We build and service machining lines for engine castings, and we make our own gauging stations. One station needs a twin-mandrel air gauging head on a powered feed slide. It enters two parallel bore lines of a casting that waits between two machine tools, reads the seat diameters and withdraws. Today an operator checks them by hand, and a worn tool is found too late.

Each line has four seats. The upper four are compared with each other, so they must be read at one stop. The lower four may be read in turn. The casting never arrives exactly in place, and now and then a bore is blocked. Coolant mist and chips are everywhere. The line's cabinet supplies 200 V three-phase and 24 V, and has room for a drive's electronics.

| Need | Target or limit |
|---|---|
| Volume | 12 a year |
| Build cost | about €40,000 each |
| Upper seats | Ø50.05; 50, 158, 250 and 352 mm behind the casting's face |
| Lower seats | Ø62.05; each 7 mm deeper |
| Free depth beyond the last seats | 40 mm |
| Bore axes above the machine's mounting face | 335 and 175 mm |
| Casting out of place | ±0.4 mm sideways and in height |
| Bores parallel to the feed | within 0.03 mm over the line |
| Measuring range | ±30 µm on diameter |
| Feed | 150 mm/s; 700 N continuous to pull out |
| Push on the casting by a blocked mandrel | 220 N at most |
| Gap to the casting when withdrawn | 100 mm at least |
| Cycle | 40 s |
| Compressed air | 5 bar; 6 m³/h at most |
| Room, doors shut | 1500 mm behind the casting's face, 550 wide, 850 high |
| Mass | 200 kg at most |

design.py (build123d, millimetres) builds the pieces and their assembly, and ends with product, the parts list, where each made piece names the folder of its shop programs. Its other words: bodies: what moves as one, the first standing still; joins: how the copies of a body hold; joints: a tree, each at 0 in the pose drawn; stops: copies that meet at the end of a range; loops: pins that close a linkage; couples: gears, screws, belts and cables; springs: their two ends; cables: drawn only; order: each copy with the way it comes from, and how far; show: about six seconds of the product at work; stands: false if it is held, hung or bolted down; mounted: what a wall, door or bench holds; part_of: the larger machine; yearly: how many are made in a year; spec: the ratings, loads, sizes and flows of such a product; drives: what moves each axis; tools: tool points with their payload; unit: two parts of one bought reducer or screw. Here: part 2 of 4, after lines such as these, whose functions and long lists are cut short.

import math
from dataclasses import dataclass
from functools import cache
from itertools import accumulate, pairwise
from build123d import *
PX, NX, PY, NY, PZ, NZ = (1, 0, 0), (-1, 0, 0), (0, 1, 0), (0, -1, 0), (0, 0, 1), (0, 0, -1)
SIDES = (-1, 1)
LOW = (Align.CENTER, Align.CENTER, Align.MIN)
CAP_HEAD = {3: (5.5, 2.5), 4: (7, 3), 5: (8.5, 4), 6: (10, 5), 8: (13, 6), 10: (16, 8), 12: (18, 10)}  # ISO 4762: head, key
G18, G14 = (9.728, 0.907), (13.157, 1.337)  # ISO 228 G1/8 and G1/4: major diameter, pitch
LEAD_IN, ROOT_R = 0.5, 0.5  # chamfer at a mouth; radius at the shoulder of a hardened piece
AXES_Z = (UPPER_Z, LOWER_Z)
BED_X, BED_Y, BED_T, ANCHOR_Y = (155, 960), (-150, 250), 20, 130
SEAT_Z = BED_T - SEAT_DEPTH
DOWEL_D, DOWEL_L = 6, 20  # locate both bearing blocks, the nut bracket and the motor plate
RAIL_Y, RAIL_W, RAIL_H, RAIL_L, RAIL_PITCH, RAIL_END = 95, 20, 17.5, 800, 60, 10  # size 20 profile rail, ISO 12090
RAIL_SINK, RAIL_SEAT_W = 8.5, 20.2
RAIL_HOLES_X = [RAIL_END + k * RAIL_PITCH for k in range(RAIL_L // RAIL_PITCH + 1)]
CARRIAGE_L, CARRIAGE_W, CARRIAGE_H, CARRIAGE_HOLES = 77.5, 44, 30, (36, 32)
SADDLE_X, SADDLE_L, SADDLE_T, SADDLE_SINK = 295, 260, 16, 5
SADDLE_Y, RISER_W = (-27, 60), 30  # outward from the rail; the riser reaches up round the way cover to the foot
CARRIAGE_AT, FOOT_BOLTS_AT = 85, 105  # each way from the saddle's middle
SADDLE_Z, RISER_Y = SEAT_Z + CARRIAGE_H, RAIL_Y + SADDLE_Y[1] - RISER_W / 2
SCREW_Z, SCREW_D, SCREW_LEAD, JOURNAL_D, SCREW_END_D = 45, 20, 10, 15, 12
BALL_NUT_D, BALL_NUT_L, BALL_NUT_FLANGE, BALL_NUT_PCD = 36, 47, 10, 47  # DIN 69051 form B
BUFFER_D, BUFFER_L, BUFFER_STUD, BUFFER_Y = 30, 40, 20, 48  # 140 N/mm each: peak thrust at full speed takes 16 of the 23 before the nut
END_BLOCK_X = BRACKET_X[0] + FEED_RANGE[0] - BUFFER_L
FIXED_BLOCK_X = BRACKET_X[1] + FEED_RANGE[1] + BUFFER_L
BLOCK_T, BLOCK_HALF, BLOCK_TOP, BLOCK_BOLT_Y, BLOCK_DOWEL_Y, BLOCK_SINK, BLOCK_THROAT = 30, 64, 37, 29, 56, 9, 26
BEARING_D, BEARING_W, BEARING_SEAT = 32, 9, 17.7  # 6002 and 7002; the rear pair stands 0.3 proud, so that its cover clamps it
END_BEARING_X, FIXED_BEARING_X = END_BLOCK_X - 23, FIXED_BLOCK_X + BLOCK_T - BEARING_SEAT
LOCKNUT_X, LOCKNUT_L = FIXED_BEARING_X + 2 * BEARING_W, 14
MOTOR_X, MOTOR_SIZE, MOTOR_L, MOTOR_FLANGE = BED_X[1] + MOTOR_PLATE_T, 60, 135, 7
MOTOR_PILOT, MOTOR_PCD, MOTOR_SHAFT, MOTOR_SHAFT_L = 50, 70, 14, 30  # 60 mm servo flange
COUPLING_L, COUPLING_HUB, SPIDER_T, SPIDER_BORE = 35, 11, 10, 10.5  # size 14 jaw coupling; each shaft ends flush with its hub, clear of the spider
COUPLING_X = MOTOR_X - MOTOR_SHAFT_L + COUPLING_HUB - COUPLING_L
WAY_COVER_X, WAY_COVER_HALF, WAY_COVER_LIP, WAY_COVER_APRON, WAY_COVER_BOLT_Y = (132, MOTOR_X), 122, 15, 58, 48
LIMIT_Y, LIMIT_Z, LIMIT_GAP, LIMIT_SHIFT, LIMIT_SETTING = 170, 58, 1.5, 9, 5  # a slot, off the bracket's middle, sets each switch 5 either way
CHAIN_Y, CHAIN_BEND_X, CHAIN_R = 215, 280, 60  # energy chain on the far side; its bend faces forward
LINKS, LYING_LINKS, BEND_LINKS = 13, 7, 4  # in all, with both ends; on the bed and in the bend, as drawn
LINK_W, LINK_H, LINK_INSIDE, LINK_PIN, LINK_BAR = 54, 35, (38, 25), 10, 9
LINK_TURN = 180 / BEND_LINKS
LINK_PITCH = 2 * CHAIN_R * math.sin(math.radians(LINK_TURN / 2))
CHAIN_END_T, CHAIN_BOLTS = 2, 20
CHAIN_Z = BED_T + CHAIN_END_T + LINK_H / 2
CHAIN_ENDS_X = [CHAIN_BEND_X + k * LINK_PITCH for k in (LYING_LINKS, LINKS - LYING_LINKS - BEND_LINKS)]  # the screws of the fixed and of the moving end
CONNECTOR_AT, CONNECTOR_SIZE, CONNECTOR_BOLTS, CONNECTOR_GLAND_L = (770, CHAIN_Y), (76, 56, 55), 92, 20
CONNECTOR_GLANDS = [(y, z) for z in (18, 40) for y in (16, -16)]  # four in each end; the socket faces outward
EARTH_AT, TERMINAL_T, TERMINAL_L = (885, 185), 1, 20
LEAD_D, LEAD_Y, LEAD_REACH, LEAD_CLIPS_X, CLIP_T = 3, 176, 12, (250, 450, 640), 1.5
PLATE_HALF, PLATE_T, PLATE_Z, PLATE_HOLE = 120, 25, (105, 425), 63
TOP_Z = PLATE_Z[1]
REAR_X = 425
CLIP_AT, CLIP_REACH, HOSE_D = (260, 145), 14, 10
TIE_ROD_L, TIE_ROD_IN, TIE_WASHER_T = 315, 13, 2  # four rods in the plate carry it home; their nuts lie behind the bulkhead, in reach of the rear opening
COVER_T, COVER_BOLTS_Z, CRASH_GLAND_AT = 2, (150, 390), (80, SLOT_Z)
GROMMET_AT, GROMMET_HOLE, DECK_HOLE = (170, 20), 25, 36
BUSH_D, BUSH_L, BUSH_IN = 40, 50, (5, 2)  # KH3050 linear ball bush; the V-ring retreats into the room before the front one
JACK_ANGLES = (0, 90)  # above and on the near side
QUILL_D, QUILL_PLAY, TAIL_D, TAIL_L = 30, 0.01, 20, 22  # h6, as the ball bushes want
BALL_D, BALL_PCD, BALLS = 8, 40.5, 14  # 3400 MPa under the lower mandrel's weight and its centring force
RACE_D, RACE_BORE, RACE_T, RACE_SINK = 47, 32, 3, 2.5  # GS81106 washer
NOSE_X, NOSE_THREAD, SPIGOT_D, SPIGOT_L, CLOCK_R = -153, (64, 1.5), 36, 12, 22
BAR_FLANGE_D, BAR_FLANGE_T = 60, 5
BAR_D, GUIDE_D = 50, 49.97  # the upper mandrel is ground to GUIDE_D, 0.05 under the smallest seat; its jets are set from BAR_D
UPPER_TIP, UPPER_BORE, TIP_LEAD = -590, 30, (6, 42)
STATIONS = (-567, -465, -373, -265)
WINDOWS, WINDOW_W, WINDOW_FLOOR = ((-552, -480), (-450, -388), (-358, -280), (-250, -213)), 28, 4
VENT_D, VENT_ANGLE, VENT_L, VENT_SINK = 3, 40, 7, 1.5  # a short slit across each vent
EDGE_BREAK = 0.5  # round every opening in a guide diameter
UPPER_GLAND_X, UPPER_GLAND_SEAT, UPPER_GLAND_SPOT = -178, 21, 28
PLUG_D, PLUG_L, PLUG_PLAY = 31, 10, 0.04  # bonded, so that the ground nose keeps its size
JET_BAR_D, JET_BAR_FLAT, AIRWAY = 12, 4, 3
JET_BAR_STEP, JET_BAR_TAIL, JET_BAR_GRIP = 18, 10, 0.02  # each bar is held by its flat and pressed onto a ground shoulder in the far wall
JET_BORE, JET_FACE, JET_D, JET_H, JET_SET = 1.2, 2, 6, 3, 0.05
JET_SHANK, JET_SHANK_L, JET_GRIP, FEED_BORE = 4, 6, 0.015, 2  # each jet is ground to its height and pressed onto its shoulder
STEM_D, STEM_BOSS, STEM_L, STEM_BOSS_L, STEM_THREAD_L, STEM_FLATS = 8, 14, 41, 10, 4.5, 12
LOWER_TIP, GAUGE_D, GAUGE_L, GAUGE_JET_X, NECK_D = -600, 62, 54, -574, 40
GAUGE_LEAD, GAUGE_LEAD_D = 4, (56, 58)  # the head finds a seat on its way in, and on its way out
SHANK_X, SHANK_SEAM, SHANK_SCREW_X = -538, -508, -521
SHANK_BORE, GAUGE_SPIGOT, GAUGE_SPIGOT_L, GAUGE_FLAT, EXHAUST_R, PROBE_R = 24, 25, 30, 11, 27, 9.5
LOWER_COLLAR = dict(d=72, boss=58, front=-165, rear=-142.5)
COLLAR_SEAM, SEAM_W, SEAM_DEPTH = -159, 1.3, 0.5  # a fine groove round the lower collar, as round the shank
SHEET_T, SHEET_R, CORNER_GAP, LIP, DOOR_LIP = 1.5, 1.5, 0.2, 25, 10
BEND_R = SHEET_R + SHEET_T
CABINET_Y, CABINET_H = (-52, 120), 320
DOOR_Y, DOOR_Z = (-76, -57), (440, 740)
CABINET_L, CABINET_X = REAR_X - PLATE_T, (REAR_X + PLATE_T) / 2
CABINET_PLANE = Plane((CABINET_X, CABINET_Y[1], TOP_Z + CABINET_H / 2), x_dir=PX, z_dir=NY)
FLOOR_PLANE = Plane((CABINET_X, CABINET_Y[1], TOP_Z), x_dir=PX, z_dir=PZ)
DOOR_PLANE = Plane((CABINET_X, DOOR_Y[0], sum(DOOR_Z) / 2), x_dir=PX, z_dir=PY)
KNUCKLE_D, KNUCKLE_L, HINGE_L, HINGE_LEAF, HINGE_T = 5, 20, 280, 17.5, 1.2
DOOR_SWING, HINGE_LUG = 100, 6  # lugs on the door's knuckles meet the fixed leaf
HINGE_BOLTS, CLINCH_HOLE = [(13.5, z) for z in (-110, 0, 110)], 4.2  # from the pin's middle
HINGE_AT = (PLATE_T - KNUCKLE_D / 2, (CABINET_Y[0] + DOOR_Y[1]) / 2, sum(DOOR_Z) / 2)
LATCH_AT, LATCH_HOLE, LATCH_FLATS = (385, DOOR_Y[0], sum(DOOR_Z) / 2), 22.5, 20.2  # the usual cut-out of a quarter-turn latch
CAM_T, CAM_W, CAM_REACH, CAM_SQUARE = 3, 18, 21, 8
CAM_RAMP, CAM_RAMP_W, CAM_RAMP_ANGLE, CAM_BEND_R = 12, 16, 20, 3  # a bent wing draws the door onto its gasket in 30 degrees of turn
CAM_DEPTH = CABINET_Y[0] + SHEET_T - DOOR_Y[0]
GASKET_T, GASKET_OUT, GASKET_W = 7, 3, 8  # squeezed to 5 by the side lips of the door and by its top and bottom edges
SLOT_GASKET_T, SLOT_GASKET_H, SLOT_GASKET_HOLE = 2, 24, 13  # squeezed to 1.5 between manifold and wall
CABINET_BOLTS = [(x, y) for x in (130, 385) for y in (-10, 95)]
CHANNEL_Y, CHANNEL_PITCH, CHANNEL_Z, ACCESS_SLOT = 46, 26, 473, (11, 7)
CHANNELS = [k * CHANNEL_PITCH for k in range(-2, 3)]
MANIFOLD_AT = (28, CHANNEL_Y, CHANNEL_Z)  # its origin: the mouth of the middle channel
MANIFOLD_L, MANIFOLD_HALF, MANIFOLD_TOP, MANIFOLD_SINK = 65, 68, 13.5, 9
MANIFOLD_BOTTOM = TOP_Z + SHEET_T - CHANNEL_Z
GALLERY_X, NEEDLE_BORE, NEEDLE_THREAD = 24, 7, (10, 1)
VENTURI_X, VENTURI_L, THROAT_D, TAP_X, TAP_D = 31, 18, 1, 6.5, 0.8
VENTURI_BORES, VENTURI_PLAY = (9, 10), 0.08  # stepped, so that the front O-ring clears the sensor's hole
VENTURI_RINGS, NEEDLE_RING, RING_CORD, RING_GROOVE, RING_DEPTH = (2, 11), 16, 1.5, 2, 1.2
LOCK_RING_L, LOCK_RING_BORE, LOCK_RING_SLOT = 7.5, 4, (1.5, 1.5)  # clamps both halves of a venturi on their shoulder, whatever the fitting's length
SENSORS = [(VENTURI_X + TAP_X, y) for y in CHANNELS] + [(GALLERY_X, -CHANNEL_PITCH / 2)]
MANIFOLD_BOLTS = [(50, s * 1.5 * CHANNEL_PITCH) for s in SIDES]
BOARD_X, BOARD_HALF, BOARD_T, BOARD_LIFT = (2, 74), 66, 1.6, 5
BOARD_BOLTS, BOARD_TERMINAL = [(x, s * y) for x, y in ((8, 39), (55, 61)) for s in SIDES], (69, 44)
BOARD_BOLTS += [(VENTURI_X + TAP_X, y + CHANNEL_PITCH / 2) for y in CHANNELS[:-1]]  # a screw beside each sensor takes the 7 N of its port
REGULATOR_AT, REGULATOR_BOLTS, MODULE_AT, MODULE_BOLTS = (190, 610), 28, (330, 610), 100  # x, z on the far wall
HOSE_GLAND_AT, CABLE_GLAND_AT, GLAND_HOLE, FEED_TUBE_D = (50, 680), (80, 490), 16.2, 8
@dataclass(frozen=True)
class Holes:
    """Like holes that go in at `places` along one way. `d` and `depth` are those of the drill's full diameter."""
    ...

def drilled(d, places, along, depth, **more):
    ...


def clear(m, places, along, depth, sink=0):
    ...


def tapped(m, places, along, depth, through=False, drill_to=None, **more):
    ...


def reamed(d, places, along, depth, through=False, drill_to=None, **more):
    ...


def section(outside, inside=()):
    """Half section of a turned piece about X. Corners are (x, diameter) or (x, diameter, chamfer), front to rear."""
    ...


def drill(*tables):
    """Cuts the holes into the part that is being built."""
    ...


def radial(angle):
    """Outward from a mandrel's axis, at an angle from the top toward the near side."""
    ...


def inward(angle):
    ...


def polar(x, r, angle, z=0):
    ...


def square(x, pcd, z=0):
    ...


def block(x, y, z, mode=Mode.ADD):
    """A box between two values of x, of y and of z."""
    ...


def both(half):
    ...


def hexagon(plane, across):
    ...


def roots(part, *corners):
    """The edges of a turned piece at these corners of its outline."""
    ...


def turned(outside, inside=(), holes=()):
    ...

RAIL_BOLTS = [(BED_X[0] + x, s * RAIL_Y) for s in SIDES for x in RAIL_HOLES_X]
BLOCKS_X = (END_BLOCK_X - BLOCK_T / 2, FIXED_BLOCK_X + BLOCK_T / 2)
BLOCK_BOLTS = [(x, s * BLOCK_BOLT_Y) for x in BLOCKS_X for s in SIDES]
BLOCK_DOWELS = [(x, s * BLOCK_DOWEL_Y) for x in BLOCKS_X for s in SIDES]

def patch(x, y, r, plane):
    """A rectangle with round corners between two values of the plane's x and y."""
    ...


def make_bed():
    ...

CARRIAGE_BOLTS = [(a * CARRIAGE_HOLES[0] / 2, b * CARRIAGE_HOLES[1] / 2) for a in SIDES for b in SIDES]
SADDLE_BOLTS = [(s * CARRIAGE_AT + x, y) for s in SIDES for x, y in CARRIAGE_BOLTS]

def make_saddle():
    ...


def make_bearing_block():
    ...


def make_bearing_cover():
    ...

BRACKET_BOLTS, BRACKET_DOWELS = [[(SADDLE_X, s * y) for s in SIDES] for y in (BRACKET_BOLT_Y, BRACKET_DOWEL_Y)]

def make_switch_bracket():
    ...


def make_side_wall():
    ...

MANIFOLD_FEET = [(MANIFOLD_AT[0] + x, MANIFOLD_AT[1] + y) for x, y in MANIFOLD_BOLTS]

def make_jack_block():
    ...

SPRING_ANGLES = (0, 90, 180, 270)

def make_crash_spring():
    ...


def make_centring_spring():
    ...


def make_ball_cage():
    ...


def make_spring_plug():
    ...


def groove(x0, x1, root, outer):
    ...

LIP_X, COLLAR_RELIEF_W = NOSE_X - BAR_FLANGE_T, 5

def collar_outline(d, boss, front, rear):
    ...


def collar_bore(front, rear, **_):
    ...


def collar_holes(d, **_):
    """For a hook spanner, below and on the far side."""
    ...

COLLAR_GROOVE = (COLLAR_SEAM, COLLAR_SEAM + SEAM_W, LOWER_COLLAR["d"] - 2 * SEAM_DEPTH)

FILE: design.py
def make_lower_collar():
    with BuildPart() as part:
        revolve(section(collar_outline(**LOWER_COLLAR), collar_bore(**LOWER_COLLAR)), Axis.X)
        revolve(groove(*COLLAR_GROOVE, LOWER_COLLAR["d"]), Axis.X, mode=Mode.SUBTRACT)
        drill(*collar_holes(**LOWER_COLLAR))
    return part.part


# ================================================================== mandrels
BAR_END = NOSE_X + SPIGOT_L
BAR_ROOT = [(LIP_X, BAR_D), (LIP_X, BAR_FLANGE_D, 0.5), (NOSE_X, BAR_FLANGE_D, 0.5), (NOSE_X, SPIGOT_D - 0.02), (BAR_END, SPIGOT_D - 0.02, 0.8)]
CLOCK_HOLE = drilled(4.1, [(NOSE_X, 0, CLOCK_R)], NX, 4.5)
MANDREL_OUT = [(UPPER_TIP, TIP_LEAD[1]), (UPPER_TIP + TIP_LEAD[0] / 3, BAR_D - 3), (UPPER_TIP + TIP_LEAD[0], GUIDE_D), (LIP_X, GUIDE_D), *BAR_ROOT[1:]]
MANDREL_IN = [(UPPER_TIP, PLUG_D, LEAD_IN), (UPPER_TIP + PLUG_L, PLUG_D), (UPPER_TIP + PLUG_L, UPPER_BORE), (BAR_END, UPPER_BORE)]
JET_BAR_HOLES = drilled(JET_BAR_TAIL, [(x, -BAR_D / 2, 0) for x in STATIONS], PY, BAR_D, through=True, sunk=(JET_BAR_D, BAR_D / 2 + JET_BAR_STEP))
VENT_ANGLES = (90 - VENT_ANGLE, 270 - VENT_ANGLE)
MANDREL_VENTS = [drilled(VENT_D, [polar(x, BAR_D / 2, a) for x in STATIONS], inward(a), (BAR_D - UPPER_BORE) / 2 + 0.5, through=True) for a in VENT_ANGLES]
UPPER_GLAND_HOLE = tapped((20, 1.5), [(UPPER_GLAND_X, 0, BAR_D / 2)], NZ, 14.5, through=True, sunk=(UPPER_GLAND_SPOT, BAR_D / 2 - UPPER_GLAND_SEAT))


def vent_planes(places_x, d):
    """Where the vents leave a guide diameter; each plane's x runs round the mandrel."""
    return [Plane(polar(x, d / 2, a), x_dir=radial(a + 90), z_dir=radial(a)) for x in places_x for a in VENT_ANGLES]


def rims(part, d):
    """The edges of the openings in a guide diameter, without its two ends and its seam."""
    on_guide = lambda e: all(abs(math.hypot(p.Y, p.Z) - d / 2) < 1e-3 for p in (e @ 0, e @ 0.3, e @ 0.6))
    return [e for e in part.edges().filter_by(on_guide) if e.length < math.pi * d - 1 and max(abs((e @ t).Z) for t in (0, 0.3, 0.6)) > 1e-6]


def make_upper_mandrel():
    with BuildPart() as part:
        revolve(section(MANDREL_OUT, MANDREL_IN), Axis.X)
        fillet(roots(part, (LIP_X, GUIDE_D), BAR_ROOT[3]), ROOT_R)
        with BuildSketch(Plane.XZ.offset(WINDOW_FLOOR)):
            for front, rear in WINDOWS:
                with Locations(((front + rear) / 2, 0)):
                    SlotOverall(rear - front, WINDOW_W)
        extrude(amount=BAR_D / 2, mode=Mode.SUBTRACT)
        drill(JET_BAR_HOLES)
        with BuildSketch(*vent_planes(STATIONS, GUIDE_D)):
            SlotOverall(VENT_L, VENT_D)
        extrude(amount=-VENT_SINK, mode=Mode.SUBTRACT)
        chamfer(rims(part, GUIDE_D), EDGE_BREAK)
        drill(*MANDREL_VENTS, UPPER_GLAND_HOLE, CLOCK_HOLE)
    return part.part


PLUG_OUT = [(0, PLUG_D - PLUG_PLAY, 0.3), (PLUG_L, PLUG_D - PLUG_PLAY, 0.8)]
PLUG_HOLE = tapped(6, [(0, 0, 0)], PX, PLUG_L, through=True)  # for a puller


def make_end_plug():
    return turned(PLUG_OUT, holes=[PLUG_HOLE])


# The jet bar lies across the mandrel. Its flat lets the spent air out of the moats round both jets.
JET_SINK = JET_SET + JET_H
JET_BAR_HALF = BAR_D / 2 - JET_SINK
JET_BAR_OUT = [(-JET_BAR_HALF, JET_BAR_D + JET_BAR_GRIP, 0.3), (JET_BAR_STEP, JET_BAR_D + JET_BAR_GRIP, 0.3), (JET_BAR_STEP, JET_BAR_TAIL - 0.2), (JET_BAR_HALF, JET_BAR_TAIL - 0.2, 0.3)]
JET_SEATS = [reamed(JET_SHANK, [(s * JET_BAR_HALF, 0, 0)], (-s, 0, 0), JET_SHANK_L + 0.5) for s in SIDES]
JET_BAR_AIRWAY = drilled(AIRWAY, [(-JET_BAR_HALF, 0, 0)], PX, 2 * JET_BAR_HALF, through=True)
JET_BAR_PORT = tapped(5, [(0, 0, JET_BAR_FLAT)], NZ, 5.8, drill_to=7.1)


def make_jet_bar():
    with BuildPart() as part:
        revolve(section(JET_BAR_OUT), Axis.X)
        block(both(BAR_D / 2), both(JET_BAR_D), (JET_BAR_FLAT, JET_BAR_D), Mode.SUBTRACT)
        drill(*JET_SEATS, JET_BAR_AIRWAY, JET_BAR_PORT)
    return part.part


JET_OUT = [(-JET_SHANK_L, JET_SHANK + JET_GRIP, 0.3), (0, JET_SHANK + JET_GRIP), (0, JET_D), (JET_H - (JET_D - JET_FACE) / 2, JET_D), (JET_H, JET_FACE)]
JET_FEED = drilled(FEED_BORE, [(-JET_SHANK_L, 0, 0)], PX, JET_SHANK_L + 0.5)


def make_jet():
    return turned(JET_OUT, [(-JET_SHANK_L, JET_BORE), (JET_H, JET_BORE)], [JET_FEED])


STEM_RELIEF = (-1.3, 0, 3.8)
STEM_OUT = [(-STEM_THREAD_L, 5, 0.5), (0, 5), (0, STEM_D), (STEM_L - STEM_BOSS_L, STEM_D), (STEM_L - STEM_BOSS_L, STEM_BOSS, 1.5), (STEM_L, STEM_BOSS, 0.5)]
STEM_HOLES = [tapped(5, [(STEM_L, 0, 0)], NX, 6, drill_to=30), drilled(FEED_BORE, [(-STEM_THREAD_L, 0, 0)], PX, 16, through=True)]


def make_stem():
    with BuildPart() as part:
        revolve(section(STEM_OUT), Axis.X)
        revolve(groove(*STEM_RELIEF, 5), Axis.X, mode=Mode.SUBTRACT)
        block(both(STEM_L), both(STEM_BOSS), both(STEM_FLATS / 2), Mode.INTERSECT)
        drill(*STEM_HOLES)
    return part.part


SHANK_GROOVE = (SHANK_SEAM, SHANK_SEAM + SEAM_W, BAR_D - 2 * SEAM_DEPTH)
SHANK_OUT = [(SHANK_X, BAR_D, 1.5), *BAR_ROOT]
SHANK_IN = [(SHANK_X, GAUGE_SPIGOT, 1), (SHANK_X + GAUGE_SPIGOT_L + 2, GAUGE_SPIGOT), (SHANK_X + GAUGE_SPIGOT_L + 2, SHANK_BORE), (BAR_END, SHANK_BORE)]
SHANK_HOLES = [tapped(8, [(SHANK_SCREW_X, -BAR_D / 2, 0)], PY, (BAR_D - GAUGE_SPIGOT) / 2 + 1, through=True), CLOCK_HOLE]


def make_lower_shank():
    with BuildPart() as part:
        revolve(section(SHANK_OUT, SHANK_IN), Axis.X)
        revolve(groove(*SHANK_GROOVE, BAR_D), Axis.X, mode=Mode.SUBTRACT)
        drill(*SHANK_HOLES)
    return part.part


GAUGE_BACK, GAUGE_END, GAUGE_FLAT_W = LOWER_TIP + GAUGE_L, SHANK_X + GAUGE_SPIGOT_L, 10
GAUGE_JET_SEAT = GAUGE_D / 2 - JET_SINK
GAUGE_OUT = [(LOWER_TIP, GAUGE_LEAD_D[0]), (LOWER_TIP + GAUGE_LEAD, GAUGE_D), (GAUGE_BACK - GAUGE_LEAD, GAUGE_D), (GAUGE_BACK, GAUGE_LEAD_D[1]), (GAUGE_BACK, NECK_D), (SHANK_X, NECK_D, 0.5),
             (SHANK_X, GAUGE_SPIGOT - 0.02), (GAUGE_END, GAUGE_SPIGOT - 0.02, 0.8)]
GAUGE_PORT = tapped(G18, [(GAUGE_END, 0, 0)], NX, 8, drill_to=GAUGE_END - GAUGE_JET_X + 2)
GAUGE_JETS = [reamed(JET_SHANK, [(GAUGE_JET_X, s * GAUGE_D / 2, 0)], (0, -s, 0), 10, sunk=(JET_BAR_D, JET_SINK), root=ROOT_R) for s in SIDES]
GAUGE_AIRWAYS = [drilled(AIRWAY, [(GAUGE_JET_X, s * GAUGE_D / 2, 0)], (0, -s, 0), GAUGE_D / 2 - 3.5, through=True) for s in SIDES]
GAUGE_VENTS = [drilled(VENT_D, [polar(GAUGE_JET_X, GAUGE_D / 2, a)], inward(a), 4.5) for a in VENT_ANGLES]
GAUGE_EXHAUSTS = [drilled(VENT_D, [polar(GAUGE_BACK, EXHAUST_R, a) for a in (90, 270)], NX, 23.5),
                  drilled(VENT_D, [polar(GAUGE_BACK, EXHAUST_R, a) for a in VENT_ANGLES], NX, 27)]
PROBE_HOLE = drilled(3.1, [(GAUGE_END, 0, PROBE_R)], NX, 25)


def make_lower_head():
    with BuildPart() as part:
        revolve(section(GAUGE_OUT), Axis.X)
        fillet(roots(part, GAUGE_OUT[4], GAUGE_OUT[6]), ROOT_R)
        block((SHANK_SCREW_X - GAUGE_FLAT_W / 2, SHANK_SCREW_X + GAUGE_FLAT_W / 2), (-GAUGE_SPIGOT, -GAUGE_FLAT), both(GAUGE_SPIGOT), Mode.SUBTRACT)
        drill(*GAUGE_JETS)
        with BuildSketch(*vent_planes([GAUGE_JET_X], GAUGE_D)):
            SlotOverall(VENT_L, VENT_D)
        extrude(amount=-VENT_SINK, mode=Mode.SUBTRACT)
        chamfer(rims(part, GAUGE_D), EDGE_BREAK)
        drill(GAUGE_PORT, *GAUGE_AIRWAYS, *GAUGE_VENTS, *GAUGE_EXHAUSTS, PROBE_HOLE)
    return part.part


# ================================================================== cabinet and way cover
@dataclass(frozen=True)
class Wall:
    """A wall that is folded up from a sheet. Its outside lies at `reach` toward `angle`; `root`, `wide` and `rim` are half the widths of its bend, of itself and of its lip."""
    angle: float
    reach: float
    high: float
    root: float
    wide: float
    lip: float = 0
    rim: float = 0


def bend(plane, y, z, way, half):
    """A right-angle bend about the plane's normal: its centre at (y, z), in the quarter toward `way`."""
    ring = Face(Wire.make_circle(BEND_R), [Wire.make_circle(SHEET_R)])
    quarter = ring & Pos(way[0] * BEND_R / 2, way[1] * BEND_R / 2) * Face.make_rect(BEND_R, BEND_R)
    extrude(plane * Pos(y, z) * quarter, half, both=True)


def folded(plane, x, y, walls, corner=0):
    """A sheet on the plane with its walls; its two corners toward +Y may be cut off."""
    with BuildPart() as part:
        block(x, y, (0, SHEET_T))
        if corner:
            chamfer(part.edges().filter_by(Axis.Z).group_by(Axis.Y)[-1], corner)
        for wall in walls:
            across, edge = Plane.XZ.rotated((0, 0, wall.angle)), wall.reach - BEND_R
            strip = lambda u, z: across * Pos(sum(u) / 2, sum(z) / 2) * Face.make_rect(u[1] - u[0], z[1] - z[0])
            bend(across, edge, BEND_R, (1, -1), wall.root)
            extrude(strip((wall.reach - SHEET_T, wall.reach), (BEND_R, wall.high - BEND_R if wall.lip else wall.high)), wall.wide, both=True)
            if wall.lip:
                bend(across, edge, wall.high - BEND_R, (1, 1), wall.rim)
                extrude(strip((wall.reach - wall.lip, edge), (wall.high - SHEET_T, wall.high)), wall.rim, both=True)
    return part.part.moved(plane.location)


CABINET_DEPTH, DOOR_DEPTH, DOOR_H = CABINET_Y[1] - CABINET_Y[0], DOOR_Y[1] - DOOR_Y[0], DOOR_Z[1] - DOOR_Z[0]
CABINET_WALLS = [Wall(a, CABINET_L / 2, CABINET_DEPTH, CABINET_H / 2, CABINET_H / 2, LIP, CABINET_H / 2) for a in (0, 180)]
LIP_HALF = CABINET_L / 2 - LIP - CORNER_GAP
END_WALLS = [Wall(270, CABINET_DEPTH, LIP, LIP_HALF, LIP_HALF)]  # of floor and roof
DOOR_WALLS = [*[Wall(a, DOOR_H / 2, DOOR_DEPTH, CABINET_L / 2 - BEND_R, CABINET_L / 2 - SHEET_T - CORNER_GAP) for a in (90, 270)],
              *[Wall(a, CABINET_L / 2, DOOR_DEPTH, DOOR_H / 2 - BEND_R, DOOR_H / 2, DOOR_LIP, DOOR_H / 2 - SHEET_T - CORNER_GAP) for a in (0, 180)]]
FAR_WALL_Y = CABINET_Y[1] - SHEET_T
FAR_WALL_BOLTS = [(REGULATOR_AT[0] + s * REGULATOR_BOLTS / 2, REGULATOR_AT[1]) for s in SIDES] + [(MODULE_AT[0], MODULE_AT[1] + s * MODULE_BOLTS / 2) for s in SIDES]
HINGE_PLACES = [(HINGE_AT[1] + y, HINGE_AT[2] + z) for y, z in HINGE_BOLTS]


def make_cabinet():
    shell = folded(CABINET_PLANE, both(CABINET_L / 2 - BEND_R), both(CABINET_H / 2), CABINET_WALLS)
    with BuildPart() as part:
        add(shell)
        with BuildSketch(Plane.YZ.offset(PLATE_T)):
            with Locations([(CHANNEL_Y + y, CHANNEL_Z) for y in CHANNELS]):
                SlotOverall(*ACCESS_SLOT, rotation=90)
        extrude(amount=SHEET_T, mode=Mode.SUBTRACT)
        drill(drilled(CLINCH_HOLE, [(PLATE_T, y, z) for y, z in HINGE_PLACES], PX, SHEET_T, through=True),
              clear(4, [(x, CABINET_Y[1], z) for x, z in FAR_WALL_BOLTS], NY, SHEET_T),
              drilled(GLAND_HOLE, [(HOSE_GLAND_AT[0], CABINET_Y[1], HOSE_GLAND_AT[1])], NY, SHEET_T, through=True),
              drilled(GLAND_HOLE, [(REAR_X, *CABLE_GLAND_AT)], NX, SHEET_T, through=True))
    return part.part


def cabinet_end(plane):
    return folded(plane, both(CABINET_L / 2 - SHEET_T), (BEND_R - CABINET_DEPTH, -SHEET_T), END_WALLS, SHEET_R)


def make_cabinet_floor():
    shell = cabinet_end(FLOOR_PLANE)
    with BuildPart() as part:
        add(shell)
        drill(clear(6, [(x, y, TOP_Z) for x, y in CABINET_BOLTS + MANIFOLD_FEET], PZ, SHEET_T),
              drilled(GROMMET_HOLE, [(*GROMMET_AT, TOP_Z)], PZ, SHEET_T, through=True))
    return part.part


def make_cabinet_roof():
    return cabinet_end(Plane.XY)


def make_door():
    shell = folded(DOOR_PLANE, both(CABINET_L / 2 - BEND_R), both(DOOR_H / 2 - BEND_R), DOOR_WALLS)
    with BuildPart() as part:
        add(shell)
        with BuildSketch(Plane(LATCH_AT, x_dir=PX, z_dir=PY)):
            Circle(LATCH_HOLE / 2)
            Rectangle(LATCH_FLATS, LATCH_FLATS, mode=Mode.INTERSECT)
        extrude(amount=SHEET_T, mode=Mode.SUBTRACT)
    return part.part


WAY_COVER_TOP, WAY_COVER_L = SCREW_Z + BLOCK_TOP + SHEET_T, WAY_COVER_X[1] - WAY_COVER_X[0]
WAY_COVER_PLANE = Plane((sum(WAY_COVER_X) / 2, 0, WAY_COVER_TOP), x_dir=PX, z_dir=NZ)
WAY_COVER_WALLS = [*[Wall(a, WAY_COVER_HALF, WAY_COVER_LIP, WAY_COVER_L / 2, WAY_COVER_L / 2) for a in (90, 270)],
                   Wall(180, WAY_COVER_L / 2 + BEND_R, WAY_COVER_APRON, WAY_COVER_HALF - BEND_R, WAY_COVER_HALF - BEND_R)]
WAY_COVER_BOLTS = [(x, s * WAY_COVER_BOLT_Y, WAY_COVER_TOP) for x in BLOCKS_X for s in SIDES]


def make_way_cover():
    """It stands on both bearing blocks, and roofs the screw and both rails over the whole stroke."""
    shell = folded(WAY_COVER_PLANE, both(WAY_COVER_L / 2), both(WAY_COVER_HALF - BEND_R), WAY_COVER_WALLS)
    with BuildPart() as part:
        add(shell)
        drill(clear(5, WAY_COVER_BOLTS, NZ, SHEET_T))
    return part.part


GASKET_SIZE, GASKET_R = (CABINET_L - 2 * BEND_R, DOOR_H + 2 * GASKET_OUT), 1


def make_door_gasket():
    with BuildPart() as part:
        with BuildSketch():
            RectangleRounded(*GASKET_SIZE, GASKET_R)
            RectangleRounded(GASKET_SIZE[0] - 2 * GASKET_W, GASKET_SIZE[1] - 2 * GASKET_W, GASKET_R, mode=Mode.SUBTRACT)
        extrude(amount=GASKET_T)
    return part.part


def make_slot_gasket():
    with BuildPart() as part:
        with BuildSketch():
            Rectangle(2 * MANIFOLD_HALF, SLOT_GASKET_H)
            with Locations([(y, 0) for y in CHANNELS]):
                Circle(SLOT_GASKET_HOLE / 2, mode=Mode.SUBTRACT)
        extrude(amount=SLOT_GASKET_T)
    return part.part


CAM_R, CAM_TIP_R = 4, 1.5
CAM_FOLD = Plane((CAM_REACH, 0, 0), x_dir=(1, -1, 0), z_dir=PZ)  # its x runs out along the wing


def cam_tongue():
    half = CAM_W / 2
    with BuildSketch() as tongue:
        Polygon((-half, -half), (CAM_REACH - half, -half), (CAM_REACH + half, half), (-half, half), align=None)
        fillet(tongue.vertices().group_by(Axis.X)[0], CAM_R)
        fillet(tongue.vertices().sort_by(Axis.X)[-1], CAM_TIP_R)
        RectangleRounded(CAM_SQUARE + 0.2, CAM_SQUARE + 0.2, 0.5, mode=Mode.SUBTRACT)
    return tongue.face()


def make_latch_cam():
    tongue, across = cam_tongue(), Plane.YZ * Pos(0, CAM_T / 2) * Face.make_rect(CAM_RAMP_W, CAM_T)
    fold = Axis((0, 0, CAM_T + CAM_BEND_R), NY)
    with BuildPart() as wing:
        revolve(across, fold, CAM_RAMP_ANGLE)
        extrude(across.rotate(fold, CAM_RAMP_ANGLE), CAM_RAMP)
        fillet(wing.edges().filter_by(lambda e: abs(e.length - CAM_T) < 1e-6).sort_by(Axis.X)[-2:], CAM_R)
    with BuildPart() as part:
        extrude(tongue, CAM_T)
        add(CAM_FOLD * wing.part)
    return part.part


# ================================================================== air converter
# Supply gallery -> needle -> venturi -> tube -> jets. A sensor reads each throat, and a sixth the gallery.
# In a nominal bore a channel takes 0.8 m3/h at 2.2 bar and gives 6.4 mbar a micron, over 40 microns each way.
# The needle sets that gain about a third of a turn in from flush.
NEEDLE_MOUTHS, OUTLETS = [[(x, y, 0) for y in CHANNELS] for x in (0, MANIFOLD_L)]
MANIFOLD_FRONT = [tapped(NEEDLE_THREAD, NEEDLE_MOUTHS, PX, 9), reamed(NEEDLE_BORE, NEEDLE_MOUTHS, PX, VENTURI_X, through=True)]
MANIFOLD_REAR = [tapped(G14, OUTLETS, NX, 18, drill_to=20.2), reamed(VENTURI_BORES[1], OUTLETS, NX, 29.3, drill_to=29.9),
                 Holes(OUTLETS, NX, VENTURI_BORES[0] - 0.4, MANIFOLD_L - VENTURI_X, flat=True, fit=(VENTURI_BORES[0], MANIFOLD_L - VENTURI_X))]
MANIFOLD_ENDS = [tapped(G18, [(GALLERY_X, s * MANIFOLD_HALF, 0)], (0, -s, 0), 8, drill_to=MANIFOLD_HALF + 1) for s in SIDES]
SENSOR_SEAT = (3 + 2 * RING_DEPTH, 1.9)
MANIFOLD_ABOVE = [drilled(3.2, [(x, y, MANIFOLD_TOP) for x, y in SENSORS], NZ, MANIFOLD_TOP - 3, through=True, sunk=SENSOR_SEAT),
                  clear(6, [(x, y, MANIFOLD_TOP) for x, y in MANIFOLD_BOLTS], NZ, MANIFOLD_TOP - MANIFOLD_BOTTOM, MANIFOLD_SINK),
                  tapped(3, [(x, y, MANIFOLD_TOP) for x, y in BOARD_BOLTS], NZ, 6.5)]


def make_manifold():
    with BuildPart() as part:
        block((0, MANIFOLD_L), both(MANIFOLD_HALF), (MANIFOLD_BOTTOM, MANIFOLD_TOP))
        drill(*MANIFOLD_FRONT, *MANIFOLD_REAR, *MANIFOLD_ENDS, *MANIFOLD_ABOVE)
    return part.part


def ring_groove(x, bore):
    return (x - RING_GROOVE / 2, x + RING_GROOVE / 2, bore - 2 * RING_DEPTH)


# A venturi has two halves. A slit 0.1 wide between them leads the throat's pressure to a ring chamber, so that no hole is drilled into the throat.
VENTURI_NOSE, VENTURI_D = [bore - VENTURI_PLAY for bore in VENTURI_BORES]
VENTURI_JOINT, VENTURI_SOCKET, VENTURI_WAIST, VENTURI_TIP = 4, 6, 8, 4
CHAMBER_FROM, SLIT_X = TAP_X - 0.5, (TAP_X + 0.4, TAP_X + 0.5)
VENTURI_MOUTH, DIFFUSER_D, DIFFUSER_X = 5.5, (1.05, 2.7), (7.5, VENTURI_L)  # the diffuser opens at 9 degrees
VENTURI_CONE = (VENTURI_MOUTH - THROAT_D) / 2 / math.tan(math.radians(30))
INLET_OUT = [(0, VENTURI_NOSE, 0.3), (VENTURI_JOINT, VENTURI_NOSE), (VENTURI_JOINT, VENTURI_SOCKET - 0.02), (CHAMBER_FROM, VENTURI_SOCKET - 0.02, 0.2),
             (CHAMBER_FROM, VENTURI_TIP), (SLIT_X[0], VENTURI_TIP)]
INLET_IN = [(0, VENTURI_MOUTH), (VENTURI_CONE, THROAT_D), (SLIT_X[0], THROAT_D)]
VENTURI_OUT = [(VENTURI_JOINT, VENTURI_WAIST), (TAP_X + 1.5, VENTURI_WAIST), (TAP_X + 2.5, VENTURI_D), (VENTURI_L, VENTURI_D, 0.3)]
VENTURI_IN = [(VENTURI_JOINT, VENTURI_SOCKET), (SLIT_X[1], VENTURI_SOCKET), (SLIT_X[1], DIFFUSER_D[0]), *zip(DIFFUSER_X, DIFFUSER_D)]
INLET_GROOVE, VENTURI_GROOVE = map(ring_groove, VENTURI_RINGS, VENTURI_BORES)
VENTURI_TAPS = [drilled(TAP_D, [polar(TAP_X, VENTURI_WAIST / 2, a)], inward(a), (VENTURI_WAIST - VENTURI_SOCKET) / 2 + 0.2, through=True) for a in SPRING_ANGLES]


def make_venturi_inlet():
    with BuildPart() as part:
        revolve(section(INLET_OUT, INLET_IN), Axis.X)
        revolve(groove(*INLET_GROOVE, VENTURI_NOSE), Axis.X, mode=Mode.SUBTRACT)
    return part.part


def make_venturi():
    with BuildPart() as part:
        revolve(section(VENTURI_OUT, VENTURI_IN), Axis.X)
        revolve(groove(*VENTURI_GROOVE, VENTURI_D), Axis.X, mode=Mode.SUBTRACT)
        drill(*VENTURI_TAPS)
    return part.part


LOCK_RING_OUT, LOCK_RING_IN = [[(x, *corner) for x in (0, LOCK_RING_L)] for corner in ((G14[0], 0.7), (LOCK_RING_BORE,))]


def make_lock_ring():
    with BuildPart() as part:
        revolve(section(LOCK_RING_OUT, LOCK_RING_IN), Axis.X)
        block((LOCK_RING_L - LOCK_RING_SLOT[1], LOCK_RING_L), both(G14[0]), both(LOCK_RING_SLOT[0] / 2), Mode.SUBTRACT)
    return part.part


NEEDLE_D, NEEDLE_HEAD, NEEDLE_LAND, NEEDLE_TIP, NEEDLE_SLOT = NEEDLE_BORE - 0.1, 7, 19, 34.5, (1.5, 2)
NEEDLE_STOP = (10.9, 8.6)  # meets the floor of the tapped hole after 0.7, before the point can meet the throat
NEEDLE_OUT = [(0, NEEDLE_THREAD[0], 0.7), (NEEDLE_HEAD, NEEDLE_THREAD[0], 0.7), (NEEDLE_HEAD, NEEDLE_STOP[1]), NEEDLE_STOP, (NEEDLE_STOP[0], NEEDLE_D),
              (NEEDLE_LAND, NEEDLE_D, LEAD_IN), (NEEDLE_LAND, 4), (NEEDLE_TIP - 4.5, 4), (NEEDLE_TIP, 0.5)]
NEEDLE_GROOVE = ring_groove(NEEDLE_RING, NEEDLE_BORE)


def make_needle():
    with BuildPart() as part:
        revolve(section(NEEDLE_OUT), Axis.X)
        revolve(groove(*NEEDLE_GROOVE, NEEDLE_D), Axis.X, mode=Mode.SUBTRACT)
        block((0, NEEDLE_SLOT[1]), both(NEEDLE_THREAD[0]), both(NEEDLE_SLOT[0] / 2), Mode.SUBTRACT)
    return part.part


BOARD_R, BOARD_HOLE = 3, 3.2


def make_converter_board():
    with BuildPart() as part:
        extrude(patch(BOARD_X, both(BOARD_HALF), BOARD_R, Plane.XY), BOARD_T)
        drill(drilled(BOARD_HOLE, [(x, y, 0) for x, y in BOARD_BOLTS], PZ, BOARD_T, through=True))
    return part.part


# ================================================================== bought parts, to their catalogue sizes
def spun(outside, inside=()):
    """A round part along Z."""
    return Solid.revolve(section(outside, inside), 360, Axis.X).rotate(Axis.Y, -90)


def ring(outer, bore, length, start=0):
    with BuildPart() as part:
        add(spun([(start, outer), (start + length, outer)], [(start, bore), (start + length, bore)] if bore else ()))
    return part.part


@cache
def cap_screw(m, length):
    head, key = CAP_HEAD[m]
    with BuildPart() as part:
        add(spun([(-length, m, 0.4), (0, m), (0, head), (m, head, m / 12)]))
        extrude(hexagon(Plane.XY.offset(m), key), -0.55 * m, mode=Mode.SUBTRACT)
    return part.part


@cache
def button_screw(m, length):
    head, high, key = {3: (5.7, 1.65, 2), 4: (7.6, 2.2, 2.5), 5: (9.5, 2.75, 3), 6: (10.5, 3.3, 4)}[m]
    with BuildPart() as part:
        add(spun([(-length, m, 0.4), (0, m), (0, head), (0.15 * high, head), (0.6 * high, 0.82 * head), (high, 0.5 * head)]))
        extrude(hexagon(Plane.XY.offset(high), key), -0.65 * high, mode=Mode.SUBTRACT)
    return part.part


@cache
def set_screw(m, length):
    with BuildPart() as part:
        add(spun([(-length, m, 0.6), (0, m, 0.4)]))
        extrude(hexagon(Plane.XY, m / 2), -0.39 * length, mode=Mode.SUBTRACT)
    return part.part


@cache
def nut(m, across, high):
    with BuildPart() as part:
        extrude(hexagon(Plane.XY, across), high)
        Cylinder(m / 2, high, align=LOW, mode=Mode.SUBTRACT)
    return part.part


@cache
def stud(m, length):
    with BuildPart() as part:
        add(spun([(-length, m, 0.6), (0, m)]))
    return part.part


@cache
def lock_nut(m, across, high, insert):
    with BuildPart() as part:
        extrude(hexagon(Plane.XY, across), high)
        add(spun([(high, across - 1), (high + insert, across - 3.2)]))
        Cylinder(m / 2, high + insert, align=LOW, mode=Mode.SUBTRACT)
    return part.part


@cache
def dowel(d, length):
    with BuildPart() as part:
        add(spun([(0, d, d / 10), (length, d, d / 10)]))
    return part.part


@cache
def o_ring(bore):
    with BuildPart() as part:
        Torus((bore + RING_CORD) / 2, RING_CORD / 2)
    return part.part

def rail_section(play):
    half = [(RAIL_W / 2 + play, -play), (RAIL_W / 2 + play, 6), (7.5 + play, 8.5), (7.5 + play, 11), (RAIL_W / 2 + play, 13.5 - play), (RAIL_W / 2 + play, RAIL_H + play)]
    return Plane.YZ * Face(Wire.make_polygon(half + [(-y, z) for y, z in half[::-1]]))


def make_rail():
    with BuildPart() as part:
        extrude(rail_section(0), RAIL_L, PX)
        drill(Holes([(x, 0, RAIL_H) for x in RAIL_HOLES_X], NZ, 6, RAIL_H, through=True, sunk=(9.5, RAIL_SINK)))
    return part.part


def make_carriage():
    with BuildPart() as part:
        block(both(25), both(CARRIAGE_W / 2), (4.6, CARRIAGE_H))
        block(both(CARRIAGE_L / 2), both(CARRIAGE_W / 2 - 0.5), (4.6, CARRIAGE_H - 1))
        extrude(rail_section(0.03), CARRIAGE_L, PX, both=True, mode=Mode.SUBTRACT)
        drill(drilled(5, [(x, y, CARRIAGE_H) for x, y in CARRIAGE_BOLTS], NZ, 6, flat=True))
    return part.part


def make_ball_screw():
    shoulder, ring_x = END_BEARING_X + BEARING_W, END_BEARING_X - 1
    return turned([(ring_x - 3, JOURNAL_D, 0.5), (ring_x, JOURNAL_D), (ring_x, 14.3), (END_BEARING_X, 14.3), (END_BEARING_X, JOURNAL_D), (shoulder, JOURNAL_D), (shoulder, SCREW_D),
                   (FIXED_BEARING_X, SCREW_D), (FIXED_BEARING_X, JOURNAL_D), (LOCKNUT_X + 16, JOURNAL_D, 0.5), (LOCKNUT_X + 16, SCREW_END_D), (COUPLING_X + COUPLING_HUB, SCREW_END_D, 0.5)])


def make_ball_nut():
    with BuildPart() as part:
        revolve(section([(-BALL_NUT_L, BALL_NUT_D, 0.5), (0, BALL_NUT_D), (0, 58), (BALL_NUT_FLANGE, 58)], [(-BALL_NUT_L, SCREW_D + 0.06), (BALL_NUT_FLANGE, SCREW_D + 0.06)]), Axis.X)
        block(both(BALL_NUT_L), both(30), both(22), Mode.INTERSECT)
        drill(clear(6, square(0, BALL_NUT_PCD) + [polar(0, BALL_NUT_PCD / 2, a) for a in (90, 270)], PX, BALL_NUT_FLANGE))
    return part.part


def make_locknut():
    with BuildPart() as part:
        Cylinder(10, 6, align=LOW)
        extrude(hexagon(Plane.XY.offset(6), 22), LOCKNUT_L - 6)
        Cylinder(JOURNAL_D / 2, LOCKNUT_L, align=LOW, mode=Mode.SUBTRACT)
    return part.part


def make_coupling():
    jaws, spider = (COUPLING_HUB, COUPLING_L - COUPLING_HUB), [COUPLING_L / 2 + x for x in both(SPIDER_T / 2)]
    return turned([(0, 30, 0.5), (jaws[0], 30), (jaws[0], 27), (jaws[1], 27), (jaws[1], 30), (COUPLING_L, 30, 0.5)],
                  [(0, SCREW_END_D), (spider[0], SCREW_END_D), (spider[0], SPIDER_BORE), (spider[1], SPIDER_BORE), (spider[1], MOTOR_SHAFT), (COUPLING_L, MOTOR_SHAFT)])


MOTOR_PLUGS_X = (85, 120)


def make_motor():
    with BuildPart() as part:
        extrude(patch(both(MOTOR_SIZE / 2), both(MOTOR_SIZE / 2), 3, Plane.YZ), MOTOR_L)
        drill(drilled(15, square(MOTOR_L, MOTOR_PCD + 4), NX, MOTOR_L - MOTOR_FLANGE, flat=True), clear(5, square(0, MOTOR_PCD), PX, MOTOR_FLANGE))
        revolve(section([(-3, MOTOR_PILOT, 0.5), (0, MOTOR_PILOT)]), Axis.X)
        for x in MOTOR_PLUGS_X:
            block((x - 10, x + 10), both(12), (MOTOR_SIZE / 2, MOTOR_SIZE / 2 + 14))
        drill(drilled(MOTOR_SHAFT + 0.06, [(-3, 0, 0)], PX, 103.1, flat=True))
    return part.part


def make_motor_rotor():
    return turned([(-MOTOR_SHAFT_L, MOTOR_SHAFT, 0.5), (100, MOTOR_SHAFT)])


def make_buffer():
    with BuildPart() as part:
        add(spun([(-BUFFER_STUD, 8, 0.6), (0, 8), (0, BUFFER_D), (BUFFER_L, BUFFER_D, 2)]))
    return part.part


def proximity_switch(d, length):
    with BuildPart() as part:
        add(spun([(0, d, 0.3), (length - 5, d), (length - 5, d - 2), (length, d - 2)]))
    return part.part


def make_base_connector():
    long, wide, high = CONNECTOR_SIZE
    with BuildPart() as part:
        extrude(patch(both(CONNECTOR_BOLTS / 2 + 7), both(wide / 2), 4, Plane.XY), 5)
        extrude(patch(both(long / 2), both(wide / 2), 2, Plane.XY), high)
        extrude(patch(both(30), (14, 46), 3, Plane.XZ.offset(-wide / 2)), 6, mode=Mode.SUBTRACT)
        add([spun([(long / 2, 17), (long / 2 + CONNECTOR_GLAND_L, 17, 2)]).moved(Plane((0, y, z), z_dir=way).location) for way in (NX, PX) for y, z in CONNECTOR_GLANDS])
        drill(clear(5, [(s * CONNECTOR_BOLTS / 2, 0, 0) for s in SIDES], PZ, 5))
    return part.part


def chain_link(end=0):
    """Its eyes lie at the origin and its pins a pitch along X. The fixed end (-1) and the moving end (1) have a foot."""
    inside, cheek, middle = LINK_INSIDE[0] / 2, (LINK_W - LINK_INSIDE[0]) / 4, LINK_PITCH / 2
    with BuildPart() as part:
        for x, y in ((0, (inside + cheek + 0.1, LINK_W / 2)), (LINK_PITCH, (inside, inside + cheek - 0.1))):
            for s in SIDES:
                with Locations(Plane((x, s * sum(y) / 2, 0), z_dir=PY)):
                    Cylinder(LINK_H / 2, y[1] - y[0])
                block(sorted((x, middle)), sorted(s * v for v in y), both(LINK_H / 2))
        block([middle + x for x in both(LINK_BAR / 2)], both(LINK_W / 2), both(LINK_H / 2))
        with Locations(Plane((LINK_PITCH, 0, 0), z_dir=PY)):
            Cylinder(LINK_PIN / 2, LINK_W - 1)
        with Locations(Plane((0, 0, 0), z_dir=PY)):
            Cylinder(LINK_PIN / 2 + 0.1, LINK_W, mode=Mode.SUBTRACT)
        block(both(2 * LINK_PITCH), both(inside), both(LINK_INSIDE[1] / 2), Mode.SUBTRACT)
        if end:
            block(sorted((middle - end * LINK_BAR / 2, middle + end * (middle + 15))), both(LINK_W / 2), sorted((-end * LINK_H / 2, -end * (LINK_H / 2 + CHAIN_END_T))))
            drill(clear(5, [(middle + end * middle, y, -end * LINK_H / 2) for y in both(CHAIN_BOLTS / 2)], (0, 0, -end), CHAIN_END_T))
    return part.part


def make_ball():
    with BuildPart() as part:
        Sphere(BALL_D / 2)
    return part.part


def make_v_ring():
    """Drawn free: it is stretched onto the quill, and its lip presses on the float cover."""
    with BuildPart() as part:
        add(spun([(-0.6, 40), (3, 34), (3, 38), (6, 36)], [(-0.6, 37.5), (2.5, 29), (6, 29)]))
    return part.part


def gland(m, across, high, bore, thread_length):
    with BuildPart() as part:
        add(spun([(-thread_length, m), (0, m), (0, m - 1), (high - 9, m - 1), (high - 9, across - 1), (high - 2, across - 1), (high, across - 5)]))
        extrude(hexagon(Plane.XY, across), 5)
        extrude(hexagon(Plane.XY.offset(high - 18), across), 10)
        Cylinder(bore / 2, 3 * high, mode=Mode.SUBTRACT)
    return part.part


FITTING_L = 16


def fitting(m, thread_length, across, round_body=False):
    """Push-in connector for 4 mm tube, its thread toward -Z."""
    with BuildPart() as part:
        add(spun([(-thread_length, m, 0.3), (0, m), (0, across - 0.5), (FITTING_L - 4, across - 0.5), (FITTING_L - 4, 6), (FITTING_L - 2, 6), (FITTING_L - 2, 9), (FITTING_L, 9)]))
        if not round_body:
            extrude(hexagon(Plane.XY, across), FITTING_L - 7)
        drill(drilled(2.5, [(0, 0, FITTING_L)], NZ, FITTING_L + thread_length, through=True, sunk=(4.1, FITTING_L - 3)))
    return part.part


def make_elbow():
    with BuildPart() as part:
        add(spun([(-6, G18[0], 0.3), (0, G18[0]), (0, 13.5), (21, 13.5, 1)]))
        extrude(hexagon(Plane.XY, 14), 6)
        add(spun([(0, 12.5), (22, 12.5)]).moved(Plane((0, 0, 13), z_dir=PX).location))
        drill(drilled(6, [(0, 0, -6)], PZ, 20, flat=True), drilled(FEED_TUBE_D + 0.1, [(22, 0, 13)], NX, 23, flat=True))
    return part.part


def make_pressure_sensor():
    with BuildPart() as part:
        Box(7, 8, BOARD_LIFT, align=LOW)
        add(spun([(-6, 3, 0.3), (0, 3)]))
        drill(drilled(1.2, [(0, 0, -6)], PZ, 7, flat=True))
    return part.part


REGULATOR_OFF, REGULATOR_PORT = 26, 36


def make_regulator():
    with BuildPart() as part:
        block(both(20), (-REGULATOR_OFF - 20, 0), both(20))
        add(spun([(-100, 8), (-88, 8), (-88, 36, 6), (-20, 36), (20, 36), (32, 36), (32, 28), (62, 28, 2)]).moved(Pos(0, -REGULATOR_OFF)))
        add(spun([(-REGULATOR_PORT, 16), (REGULATOR_PORT, 16)]).moved(Plane((0, -REGULATOR_OFF, 0), z_dir=PX).location))
        add(spun([(0, 12), (6, 12), (6, 40), (22, 40, 1.5)]).moved(Plane((0, -REGULATOR_OFF - 20, 0), z_dir=NY).location))
        drill(drilled(4, [(s * REGULATOR_BOLTS / 2, 0, 0) for s in SIDES], NY, 8, flat=True))
        drill(*[drilled(d + 0.1, [(s * REGULATOR_PORT, -REGULATOR_OFF, 0)], (-s, 0, 0), 14, flat=True) for s, d in zip(SIDES, (HOSE_D, FEED_TUBE_D))])
    return part.part


MODULE_PORTS = [(x, z) for z in (-40, 0, 40) for x in (-14, 14)]
MODULE_T, MODULE_PLUG = 26, 38


def make_io_module():
    with BuildPart() as part:
        extrude(patch(both(30), both(63), 5, Plane.XZ), MODULE_T)
        add([spun([(MODULE_T, 14), (MODULE_PLUG, 14, 1)]).moved(Plane((x, 0, z), z_dir=NY).location) for x, z in MODULE_PORTS])
        drill(drilled(4, [(0, 0, s * MODULE_BOLTS / 2) for s in SIDES], NY, 8, flat=True))
    return part.part


def make_grommet():
    with BuildPart() as part:
        add(spun([(-2.5, 27.5, 0.8), (0, 27.5), (0, GROMMET_HOLE), (SHEET_T, GROMMET_HOLE), (SHEET_T, 31), (SHEET_T + 2.5, 31, 1)], [(-2.5, 19, 0.5), (SHEET_T + 2.5, 19, 0.5)]))
    return part.part


def make_clinch_nut():
    with BuildPart() as part:
        add(spun([(-0.9, CLINCH_HOLE), (0, CLINCH_HOLE), (0, 6.3), (1.5, 6.3)], [(-0.9, 3), (1.5, 3)]))
    return part.part


def clip(d, reach):
    """A P-clip. Its origin is under the screw; the line runs along X."""
    with BuildPart() as part:
        block(both(6), (-5, reach), (0, CLIP_T))
        add(spun([(-6, d + 2 * CLIP_T + 0.2), (6, d + 2 * CLIP_T + 0.2)], [(-6, d + 0.2), (6, d + 0.2)]).moved(Plane((0, reach, in_clip(d)), z_dir=PX).location))
        drill(clear(5, [(0, 0, 0)], PZ, CLIP_T))
    return part.part


def in_clip(d):
    """The height of a line in its clip."""
    return d / 2 + CLIP_T + 0.2


def make_earth_terminal():
    with BuildPart() as part:
        Cylinder(5, TERMINAL_T, align=LOW)
        block((0, TERMINAL_L / 2), both(2), (0, TERMINAL_T))
        block((TERMINAL_L / 2, TERMINAL_L), both(2.5), (0, 5))
        drill(clear(5, [(0, 0, 0)], PZ, TERMINAL_T))
    return part.part


def hinge_leaf(side):
    """Half of the piano hinge: side 1 lies on the cabinet and has the pin, side -1 lies on the door."""
    face = (KNUCKLE_D / 2 - HINGE_T, KNUCKLE_D / 2)
    with BuildPart() as part:
        block(face, sorted((side * (KNUCKLE_D / 2 + 0.3), side * HINGE_LEAF)), both(HINGE_L / 2))
        for k in range(side < 0, HINGE_L // KNUCKLE_L, 2):
            z = (k * KNUCKLE_L - HINGE_L / 2 + 0.1, (k + 1) * KNUCKLE_L - HINGE_L / 2 - 0.1)
            add(spun([(z[0], KNUCKLE_D), (z[1], KNUCKLE_D)]))
            block(face, sorted((side * 0.5, side * HINGE_LEAF)), z)
            if side < 0:
                with Locations(Rot(0, 0, DOOR_SWING)):
                    block((face[0] - HINGE_T, face[0]), (0, HINGE_LUG), z)
        Cylinder(1.25 if side > 0 else 1.3, HINGE_L, mode=Mode.ADD if side > 0 else Mode.SUBTRACT)
        if side > 0:
            drill(clear(3, [(face[0], y, z) for y, z in HINGE_BOLTS], PX, HINGE_T))
    return part.part


def make_latch_housing():
    with BuildPart() as part:
        add(spun([(0, 22), (18, 22)], [(0, 16.1), (2, 16.1), (2, 12.1), (18, 12.1)]))
        block(both(10), both(10), (0, 18), Mode.INTERSECT)
        add(spun([(-4, 28, 1), (0, 28)], [(-4, 16.1), (0, 16.1)]))
    return part.part


def make_latch_spindle():
    with BuildPart() as part:
        add(spun([(-4, 16), (1.95, 16), (1.95, 12), (18.05, 12), (18.05, 15), (CAM_DEPTH, 15)]))
        extrude(patch(both(CAM_SQUARE / 2), both(CAM_SQUARE / 2), 0.8, Plane.XY.offset(CAM_DEPTH)), CAM_T - 0.2)
        block(both(8), both(1), (-4, -1), Mode.SUBTRACT)
        drill(drilled(5, [(0, 0, CAM_DEPTH + CAM_T)], NZ, 11, flat=True))
    return part.part


# ================================================================== assembly
def at(point, up=PZ, across=None):
    return Plane(point, x_dir=across, z_dir=up).location


def on_axes(shape):
    return [Pos(0, 0, z) * shape for z in AXES_Z]


def on_manifold(x=0, y=0, z=0):
    return Vector(MANIFOLD_AT) + Vector(x, y, z)


def chain_headings(feed):
    """How far each link has turned out of the lying run. The bend rolls half as far as the head."""
    lying = LYING_LINKS - feed / 2 / LINK_PITCH
    swept = lambda links: (max(links, 0) ** 2 - max(links - BEND_LINKS, 0) ** 2) / 2
    return [LINK_TURN * (swept(k + 1 - lying) - swept(k - lying)) for k in range(LINKS)]


LINK_WAYS = [Vector(NX).rotate(Axis.Y, heading) for heading in chain_headings(0)]
LINK_EYES = list(accumulate([way * LINK_PITCH for way in LINK_WAYS[:-1]], initial=Vector(CHAIN_ENDS_X[0], CHAIN_Y, CHAIN_Z)))
LINK_PLACES = [at(eye, way.cross(Vector(PY)), way) for eye, way in zip(LINK_EYES, LINK_WAYS)]
SPRING_PLACES = [(z, a) for z in AXES_Z for a in SPRING_ANGLES]
JACK_PLACES = [(z, a) for z in AXES_Z for a in JACK_ANGLES]
SWITCH_Y = RAIL_Y + SADDLE_Y[1] + LIMIT_GAP
CRASH_SWITCH_L, LIMIT_SWITCH_L, PROBE_L = 45, 40, 28
UPPER_GLAND_H, GLAND_H = 32, 28
BOARD_Z = MANIFOLD_TOP + BOARD_LIFT
HOSE_GLAND = (HOSE_GLAND_AT[0], CABINET_Y[1], HOSE_GLAND_AT[1])
CABLE_GLAND, CRASH_GLAND = (REAR_X, *CABLE_GLAND_AT), (REAR_X + COVER_T, *CRASH_GLAND_AT)
LATCH = at(LATCH_AT, PY, PX)

if __name__ == "__main__":
    rail, carriage, saddle, bearing_block, buffer = make_rail(), make_carriage(), make_saddle(), make_bearing_block(), make_buffer()
    switch_bracket, limit_switch, crash_switch = make_switch_bracket(), proximity_switch(8, LIMIT_SWITCH_L), proximity_switch(12, CRASH_SWITCH_L)
    inner_ring, outer_ring, bearing_cover = ring(20.4, JOURNAL_D, BEARING_W), ring(BEARING_D, 20.5, BEARING_W), make_bearing_cover()
    side_wall, jack_block, bush = make_side_wall(), make_jack_block(), ring(BUSH_D, QUILL_D + 0.03, BUSH_L)
    crash_spring, centring_spring, link = make_crash_spring(), make_centring_spring(), chain_link()
    race, cage, ball, v_ring, spring_plug = ring(RACE_D, RACE_BORE, RACE_T), make_ball_cage(), make_ball(), make_v_ring(), make_spring_plug()
    jet_bar, jet, stem, station_fitting, outlet_fitting = make_jet_bar(), make_jet(), make_stem(), fitting(5, 4, 10), fitting(G14[0], 8, 16)
    venturi, needle, sensor, spacer = make_venturi(), make_needle(), make_pressure_sensor(), ring(6, 3.2, BOARD_LIFT)
    venturi_inlet, lock_ring, tie_washer = make_venturi_inlet(), make_lock_ring(), ring(20, 10.5, TIE_WASHER_T)
    gland_16, clinch_nut = gland(16, 19, GLAND_H, 10.2, 8), make_clinch_nut()
    pair_x, lead_clip = (FIXED_BEARING_X, FIXED_BEARING_X + BEARING_W), clip(LEAD_D, LEAD_REACH)
    assembly = Compound(children=[
        make_bed(),  # Bed-1
        *[Pos(BED_X[0], s * RAIL_Y, SEAT_Z) * rail for s in SIDES],  # Rail
        *[Pos(x, y, SEAT_Z + RAIL_H - RAIL_SINK) * cap_screw(5, 16) for x, y in RAIL_BOLTS],  # Rail screw
        *[Pos(SADDLE_X + a * CARRIAGE_AT, s * RAIL_Y, SEAT_Z) * carriage for s in SIDES for a in SIDES],  # Carriage
        *[Pos(SADDLE_X, s * RAIL_Y, SADDLE_Z) * Rot(0, 0, turn) * saddle for s, turn in zip(SIDES, (180, 0))],  # Saddle
        *[Pos(SADDLE_X + x, s * RAIL_Y + y, SADDLE_Z + SADDLE_T - SADDLE_SINK) * cap_screw(5, 16) for s in SIDES for x, y in SADDLE_BOLTS],  # Saddle screw
        *[Pos(x, y, SADDLE_Z + SADDLE_T - DOWEL_L / 2) * dowel(DOWEL_D, DOWEL_L) for x, y in BRACKET_DOWELS],  # Saddle dowel
        *[Pos(x, y, SEAT_Z - DOWEL_L / 2) * dowel(DOWEL_D, DOWEL_L) for x, y in BLOCK_DOWELS],  # Block dowel
        Pos(END_BLOCK_X, 0, SCREW_Z) * Rot(0, 0, 180) * bearing_block,  # Bearing block-1
        Pos(FIXED_BLOCK_X, 0, SCREW_Z) * bearing_block,  # Bearing block-2
        *[Pos(x, y, SCREW_Z + BLOCK_TOP - BLOCK_SINK) * cap_screw(8, 70) for x, y in BLOCK_BOLTS],  # Block screw
